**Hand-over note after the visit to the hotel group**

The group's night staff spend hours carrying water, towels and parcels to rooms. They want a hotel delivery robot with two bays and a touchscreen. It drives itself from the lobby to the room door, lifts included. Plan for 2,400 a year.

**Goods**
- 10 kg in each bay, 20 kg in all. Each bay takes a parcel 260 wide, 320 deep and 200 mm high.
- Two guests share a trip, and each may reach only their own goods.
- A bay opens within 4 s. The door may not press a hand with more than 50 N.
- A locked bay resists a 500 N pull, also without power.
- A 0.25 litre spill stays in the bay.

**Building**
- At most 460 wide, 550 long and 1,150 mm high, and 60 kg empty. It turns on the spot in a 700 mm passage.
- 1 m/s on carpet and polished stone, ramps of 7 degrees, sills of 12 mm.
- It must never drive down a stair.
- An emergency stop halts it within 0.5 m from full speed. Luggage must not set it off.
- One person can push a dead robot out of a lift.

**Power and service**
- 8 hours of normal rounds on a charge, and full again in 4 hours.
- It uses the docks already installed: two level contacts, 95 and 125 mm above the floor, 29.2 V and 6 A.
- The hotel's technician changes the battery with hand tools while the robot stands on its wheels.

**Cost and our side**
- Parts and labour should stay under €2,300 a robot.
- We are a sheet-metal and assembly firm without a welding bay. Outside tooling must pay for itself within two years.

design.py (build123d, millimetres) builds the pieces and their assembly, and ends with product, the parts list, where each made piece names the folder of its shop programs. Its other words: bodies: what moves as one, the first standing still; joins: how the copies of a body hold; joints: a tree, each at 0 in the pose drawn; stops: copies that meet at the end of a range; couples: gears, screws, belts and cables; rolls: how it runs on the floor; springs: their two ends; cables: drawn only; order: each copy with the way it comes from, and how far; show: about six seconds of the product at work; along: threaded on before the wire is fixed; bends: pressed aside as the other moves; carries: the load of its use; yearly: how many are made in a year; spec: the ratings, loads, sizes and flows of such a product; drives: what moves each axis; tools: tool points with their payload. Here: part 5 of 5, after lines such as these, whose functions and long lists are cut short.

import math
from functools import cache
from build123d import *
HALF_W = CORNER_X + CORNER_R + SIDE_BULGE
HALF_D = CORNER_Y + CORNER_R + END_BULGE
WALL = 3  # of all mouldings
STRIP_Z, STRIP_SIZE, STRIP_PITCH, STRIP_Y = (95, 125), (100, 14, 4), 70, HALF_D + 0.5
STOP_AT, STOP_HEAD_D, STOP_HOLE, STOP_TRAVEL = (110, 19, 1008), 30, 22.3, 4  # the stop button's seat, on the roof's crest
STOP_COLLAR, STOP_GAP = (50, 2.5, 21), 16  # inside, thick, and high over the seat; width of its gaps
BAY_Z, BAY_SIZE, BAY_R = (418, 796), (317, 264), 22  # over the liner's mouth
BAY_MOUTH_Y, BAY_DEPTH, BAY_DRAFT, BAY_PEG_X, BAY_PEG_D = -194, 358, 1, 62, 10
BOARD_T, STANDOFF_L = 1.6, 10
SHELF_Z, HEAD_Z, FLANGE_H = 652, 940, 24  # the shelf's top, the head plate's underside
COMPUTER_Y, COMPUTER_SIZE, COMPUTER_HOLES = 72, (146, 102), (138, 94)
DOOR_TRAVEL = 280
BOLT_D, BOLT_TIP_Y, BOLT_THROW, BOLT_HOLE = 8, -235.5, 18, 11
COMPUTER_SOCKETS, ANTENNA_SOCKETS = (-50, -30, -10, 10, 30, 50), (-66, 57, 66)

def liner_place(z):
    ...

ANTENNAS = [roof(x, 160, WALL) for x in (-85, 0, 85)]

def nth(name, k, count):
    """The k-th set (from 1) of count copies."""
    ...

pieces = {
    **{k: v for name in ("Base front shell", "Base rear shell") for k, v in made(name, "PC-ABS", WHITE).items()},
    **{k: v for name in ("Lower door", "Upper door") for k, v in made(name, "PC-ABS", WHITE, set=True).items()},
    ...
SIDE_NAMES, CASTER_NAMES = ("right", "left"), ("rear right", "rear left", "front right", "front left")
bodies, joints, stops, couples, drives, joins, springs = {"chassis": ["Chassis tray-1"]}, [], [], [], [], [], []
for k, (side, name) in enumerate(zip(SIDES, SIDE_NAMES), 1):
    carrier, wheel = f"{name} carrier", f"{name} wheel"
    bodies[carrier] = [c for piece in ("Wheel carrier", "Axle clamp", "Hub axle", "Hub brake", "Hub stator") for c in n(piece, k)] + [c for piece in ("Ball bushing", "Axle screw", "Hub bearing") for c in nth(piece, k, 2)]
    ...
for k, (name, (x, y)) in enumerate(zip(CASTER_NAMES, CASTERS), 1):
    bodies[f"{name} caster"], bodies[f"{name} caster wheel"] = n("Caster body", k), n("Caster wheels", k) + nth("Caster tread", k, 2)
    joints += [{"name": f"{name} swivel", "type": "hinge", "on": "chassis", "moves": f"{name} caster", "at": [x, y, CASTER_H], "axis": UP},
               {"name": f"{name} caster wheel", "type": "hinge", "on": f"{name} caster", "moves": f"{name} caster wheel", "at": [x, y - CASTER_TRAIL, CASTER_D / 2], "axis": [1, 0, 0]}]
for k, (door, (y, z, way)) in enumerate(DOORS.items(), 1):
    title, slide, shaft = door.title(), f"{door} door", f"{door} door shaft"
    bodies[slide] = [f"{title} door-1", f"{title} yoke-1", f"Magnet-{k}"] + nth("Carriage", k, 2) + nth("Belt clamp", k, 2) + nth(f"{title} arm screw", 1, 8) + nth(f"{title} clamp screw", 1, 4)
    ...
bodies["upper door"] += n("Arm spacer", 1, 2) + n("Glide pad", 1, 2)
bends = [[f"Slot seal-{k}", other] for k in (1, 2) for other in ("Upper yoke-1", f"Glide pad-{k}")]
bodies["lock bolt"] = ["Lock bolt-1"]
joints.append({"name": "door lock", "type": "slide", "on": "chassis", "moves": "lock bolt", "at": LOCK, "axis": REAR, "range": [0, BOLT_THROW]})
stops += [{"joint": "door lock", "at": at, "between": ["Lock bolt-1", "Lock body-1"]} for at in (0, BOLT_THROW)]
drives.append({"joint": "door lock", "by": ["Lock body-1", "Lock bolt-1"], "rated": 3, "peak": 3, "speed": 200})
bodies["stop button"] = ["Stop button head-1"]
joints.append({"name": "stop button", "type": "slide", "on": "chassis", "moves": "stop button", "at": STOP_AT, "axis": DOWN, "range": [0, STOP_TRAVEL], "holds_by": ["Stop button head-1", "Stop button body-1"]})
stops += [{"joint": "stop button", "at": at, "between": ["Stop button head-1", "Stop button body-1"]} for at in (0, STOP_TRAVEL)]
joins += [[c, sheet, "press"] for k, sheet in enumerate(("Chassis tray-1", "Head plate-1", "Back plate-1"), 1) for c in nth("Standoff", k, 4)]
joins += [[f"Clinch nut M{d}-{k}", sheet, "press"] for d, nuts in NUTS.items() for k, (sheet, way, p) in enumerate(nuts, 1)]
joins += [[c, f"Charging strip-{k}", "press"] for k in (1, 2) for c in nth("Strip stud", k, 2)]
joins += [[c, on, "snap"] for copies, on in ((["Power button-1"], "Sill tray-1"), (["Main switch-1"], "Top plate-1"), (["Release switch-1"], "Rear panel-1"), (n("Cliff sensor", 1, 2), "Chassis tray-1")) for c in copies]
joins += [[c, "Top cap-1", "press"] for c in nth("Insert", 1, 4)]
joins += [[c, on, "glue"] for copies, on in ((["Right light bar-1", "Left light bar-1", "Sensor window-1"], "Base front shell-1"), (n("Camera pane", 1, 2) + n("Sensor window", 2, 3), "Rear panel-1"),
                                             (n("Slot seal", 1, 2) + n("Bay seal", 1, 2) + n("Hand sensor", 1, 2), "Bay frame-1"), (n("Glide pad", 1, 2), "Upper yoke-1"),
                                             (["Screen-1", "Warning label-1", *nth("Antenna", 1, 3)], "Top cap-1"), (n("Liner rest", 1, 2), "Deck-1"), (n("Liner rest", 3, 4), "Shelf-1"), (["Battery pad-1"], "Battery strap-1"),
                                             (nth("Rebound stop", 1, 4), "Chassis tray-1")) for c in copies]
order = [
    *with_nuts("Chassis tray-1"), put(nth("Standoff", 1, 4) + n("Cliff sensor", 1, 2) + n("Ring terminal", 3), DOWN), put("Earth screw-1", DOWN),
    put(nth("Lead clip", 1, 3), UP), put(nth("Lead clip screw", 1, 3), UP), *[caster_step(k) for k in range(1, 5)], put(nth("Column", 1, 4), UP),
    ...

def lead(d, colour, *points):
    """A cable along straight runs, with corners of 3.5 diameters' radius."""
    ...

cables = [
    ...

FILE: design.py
    *[lead(1.2, "grey", *[(p * Location((0, v, -1))).position for v in (-8, -20)], (out, 110, 990), (out, 10, 990), (x, 10, 986), (x, COMPUTER_Y + 18, 986), (x, COMPUTER_Y + 18, HEAD_Z + STANDOFF_L + BOARD_T + 4))
      for p, x, out in zip(ANTENNAS, ANTENNA_SOCKETS, (-90, 36, 90))],
]

BAY_FLOORS = [[round(v, 1) for v in (liner_place(z) * Location((0, BAY_DEPTH / 2, 2 * WALL - BAY_SIZE[1] / 2))).position] for z in BAY_Z]
product = {
    "name": "Hotel delivery robot",
    "yearly": 2400,
    "pieces": pieces, "bodies": bodies, "joins": joins, "joints": joints, "stops": stops, "couples": couples, "drives": drives, "springs": springs, "bends": bends,
    "cables": cables, "order": order,
    "rolls": {"along": [0, 1, 0], "wheels": [[f"{name} wheel", f"Tyre-{k}"] for k, name in enumerate(SIDE_NAMES, 1)]
              + [[f"{name} caster wheel", *nth("Caster tread", k, 2)] for k, name in enumerate(CASTER_NAMES, 1)]},
    "tools": [{"on": f"Bay liner-{k}", "at": at, "payload_kg": 10} for k, at in enumerate(BAY_FLOORS, 1)],
    "carries": [{"on": [f"Bay liner-{k}"], "newtons": 100} for k in (1, 2)],
    "show": [{"move": {"roll": 600}, "seconds": 1.5}, {"light": True, "seconds": 0.3}, {"move": {"door lock": BOLT_THROW}, "seconds": 0.1},
             {"move": {"upper door": DOOR_TRAVEL}, "seconds": 1.2}, {"move": {"upper door": 0}, "seconds": 1}, {"move": {"lower door": DOOR_TRAVEL}, "seconds": 1.2}, {"move": {"lower door": 0}, "seconds": 1},
             {"move": {"door lock": 0}, "seconds": 0.1}, {"move": {"roll": 1000}, "seconds": 1}],
    "spec": {"size": [2 * HALF_W, 2 * HALF_D + STRIP_SIZE[2], STOP_AT[2] + STOP_COLLAR[2]], "grams": 50000, "volts": 25.6, "watts": 60, "run_hours": 8},
}
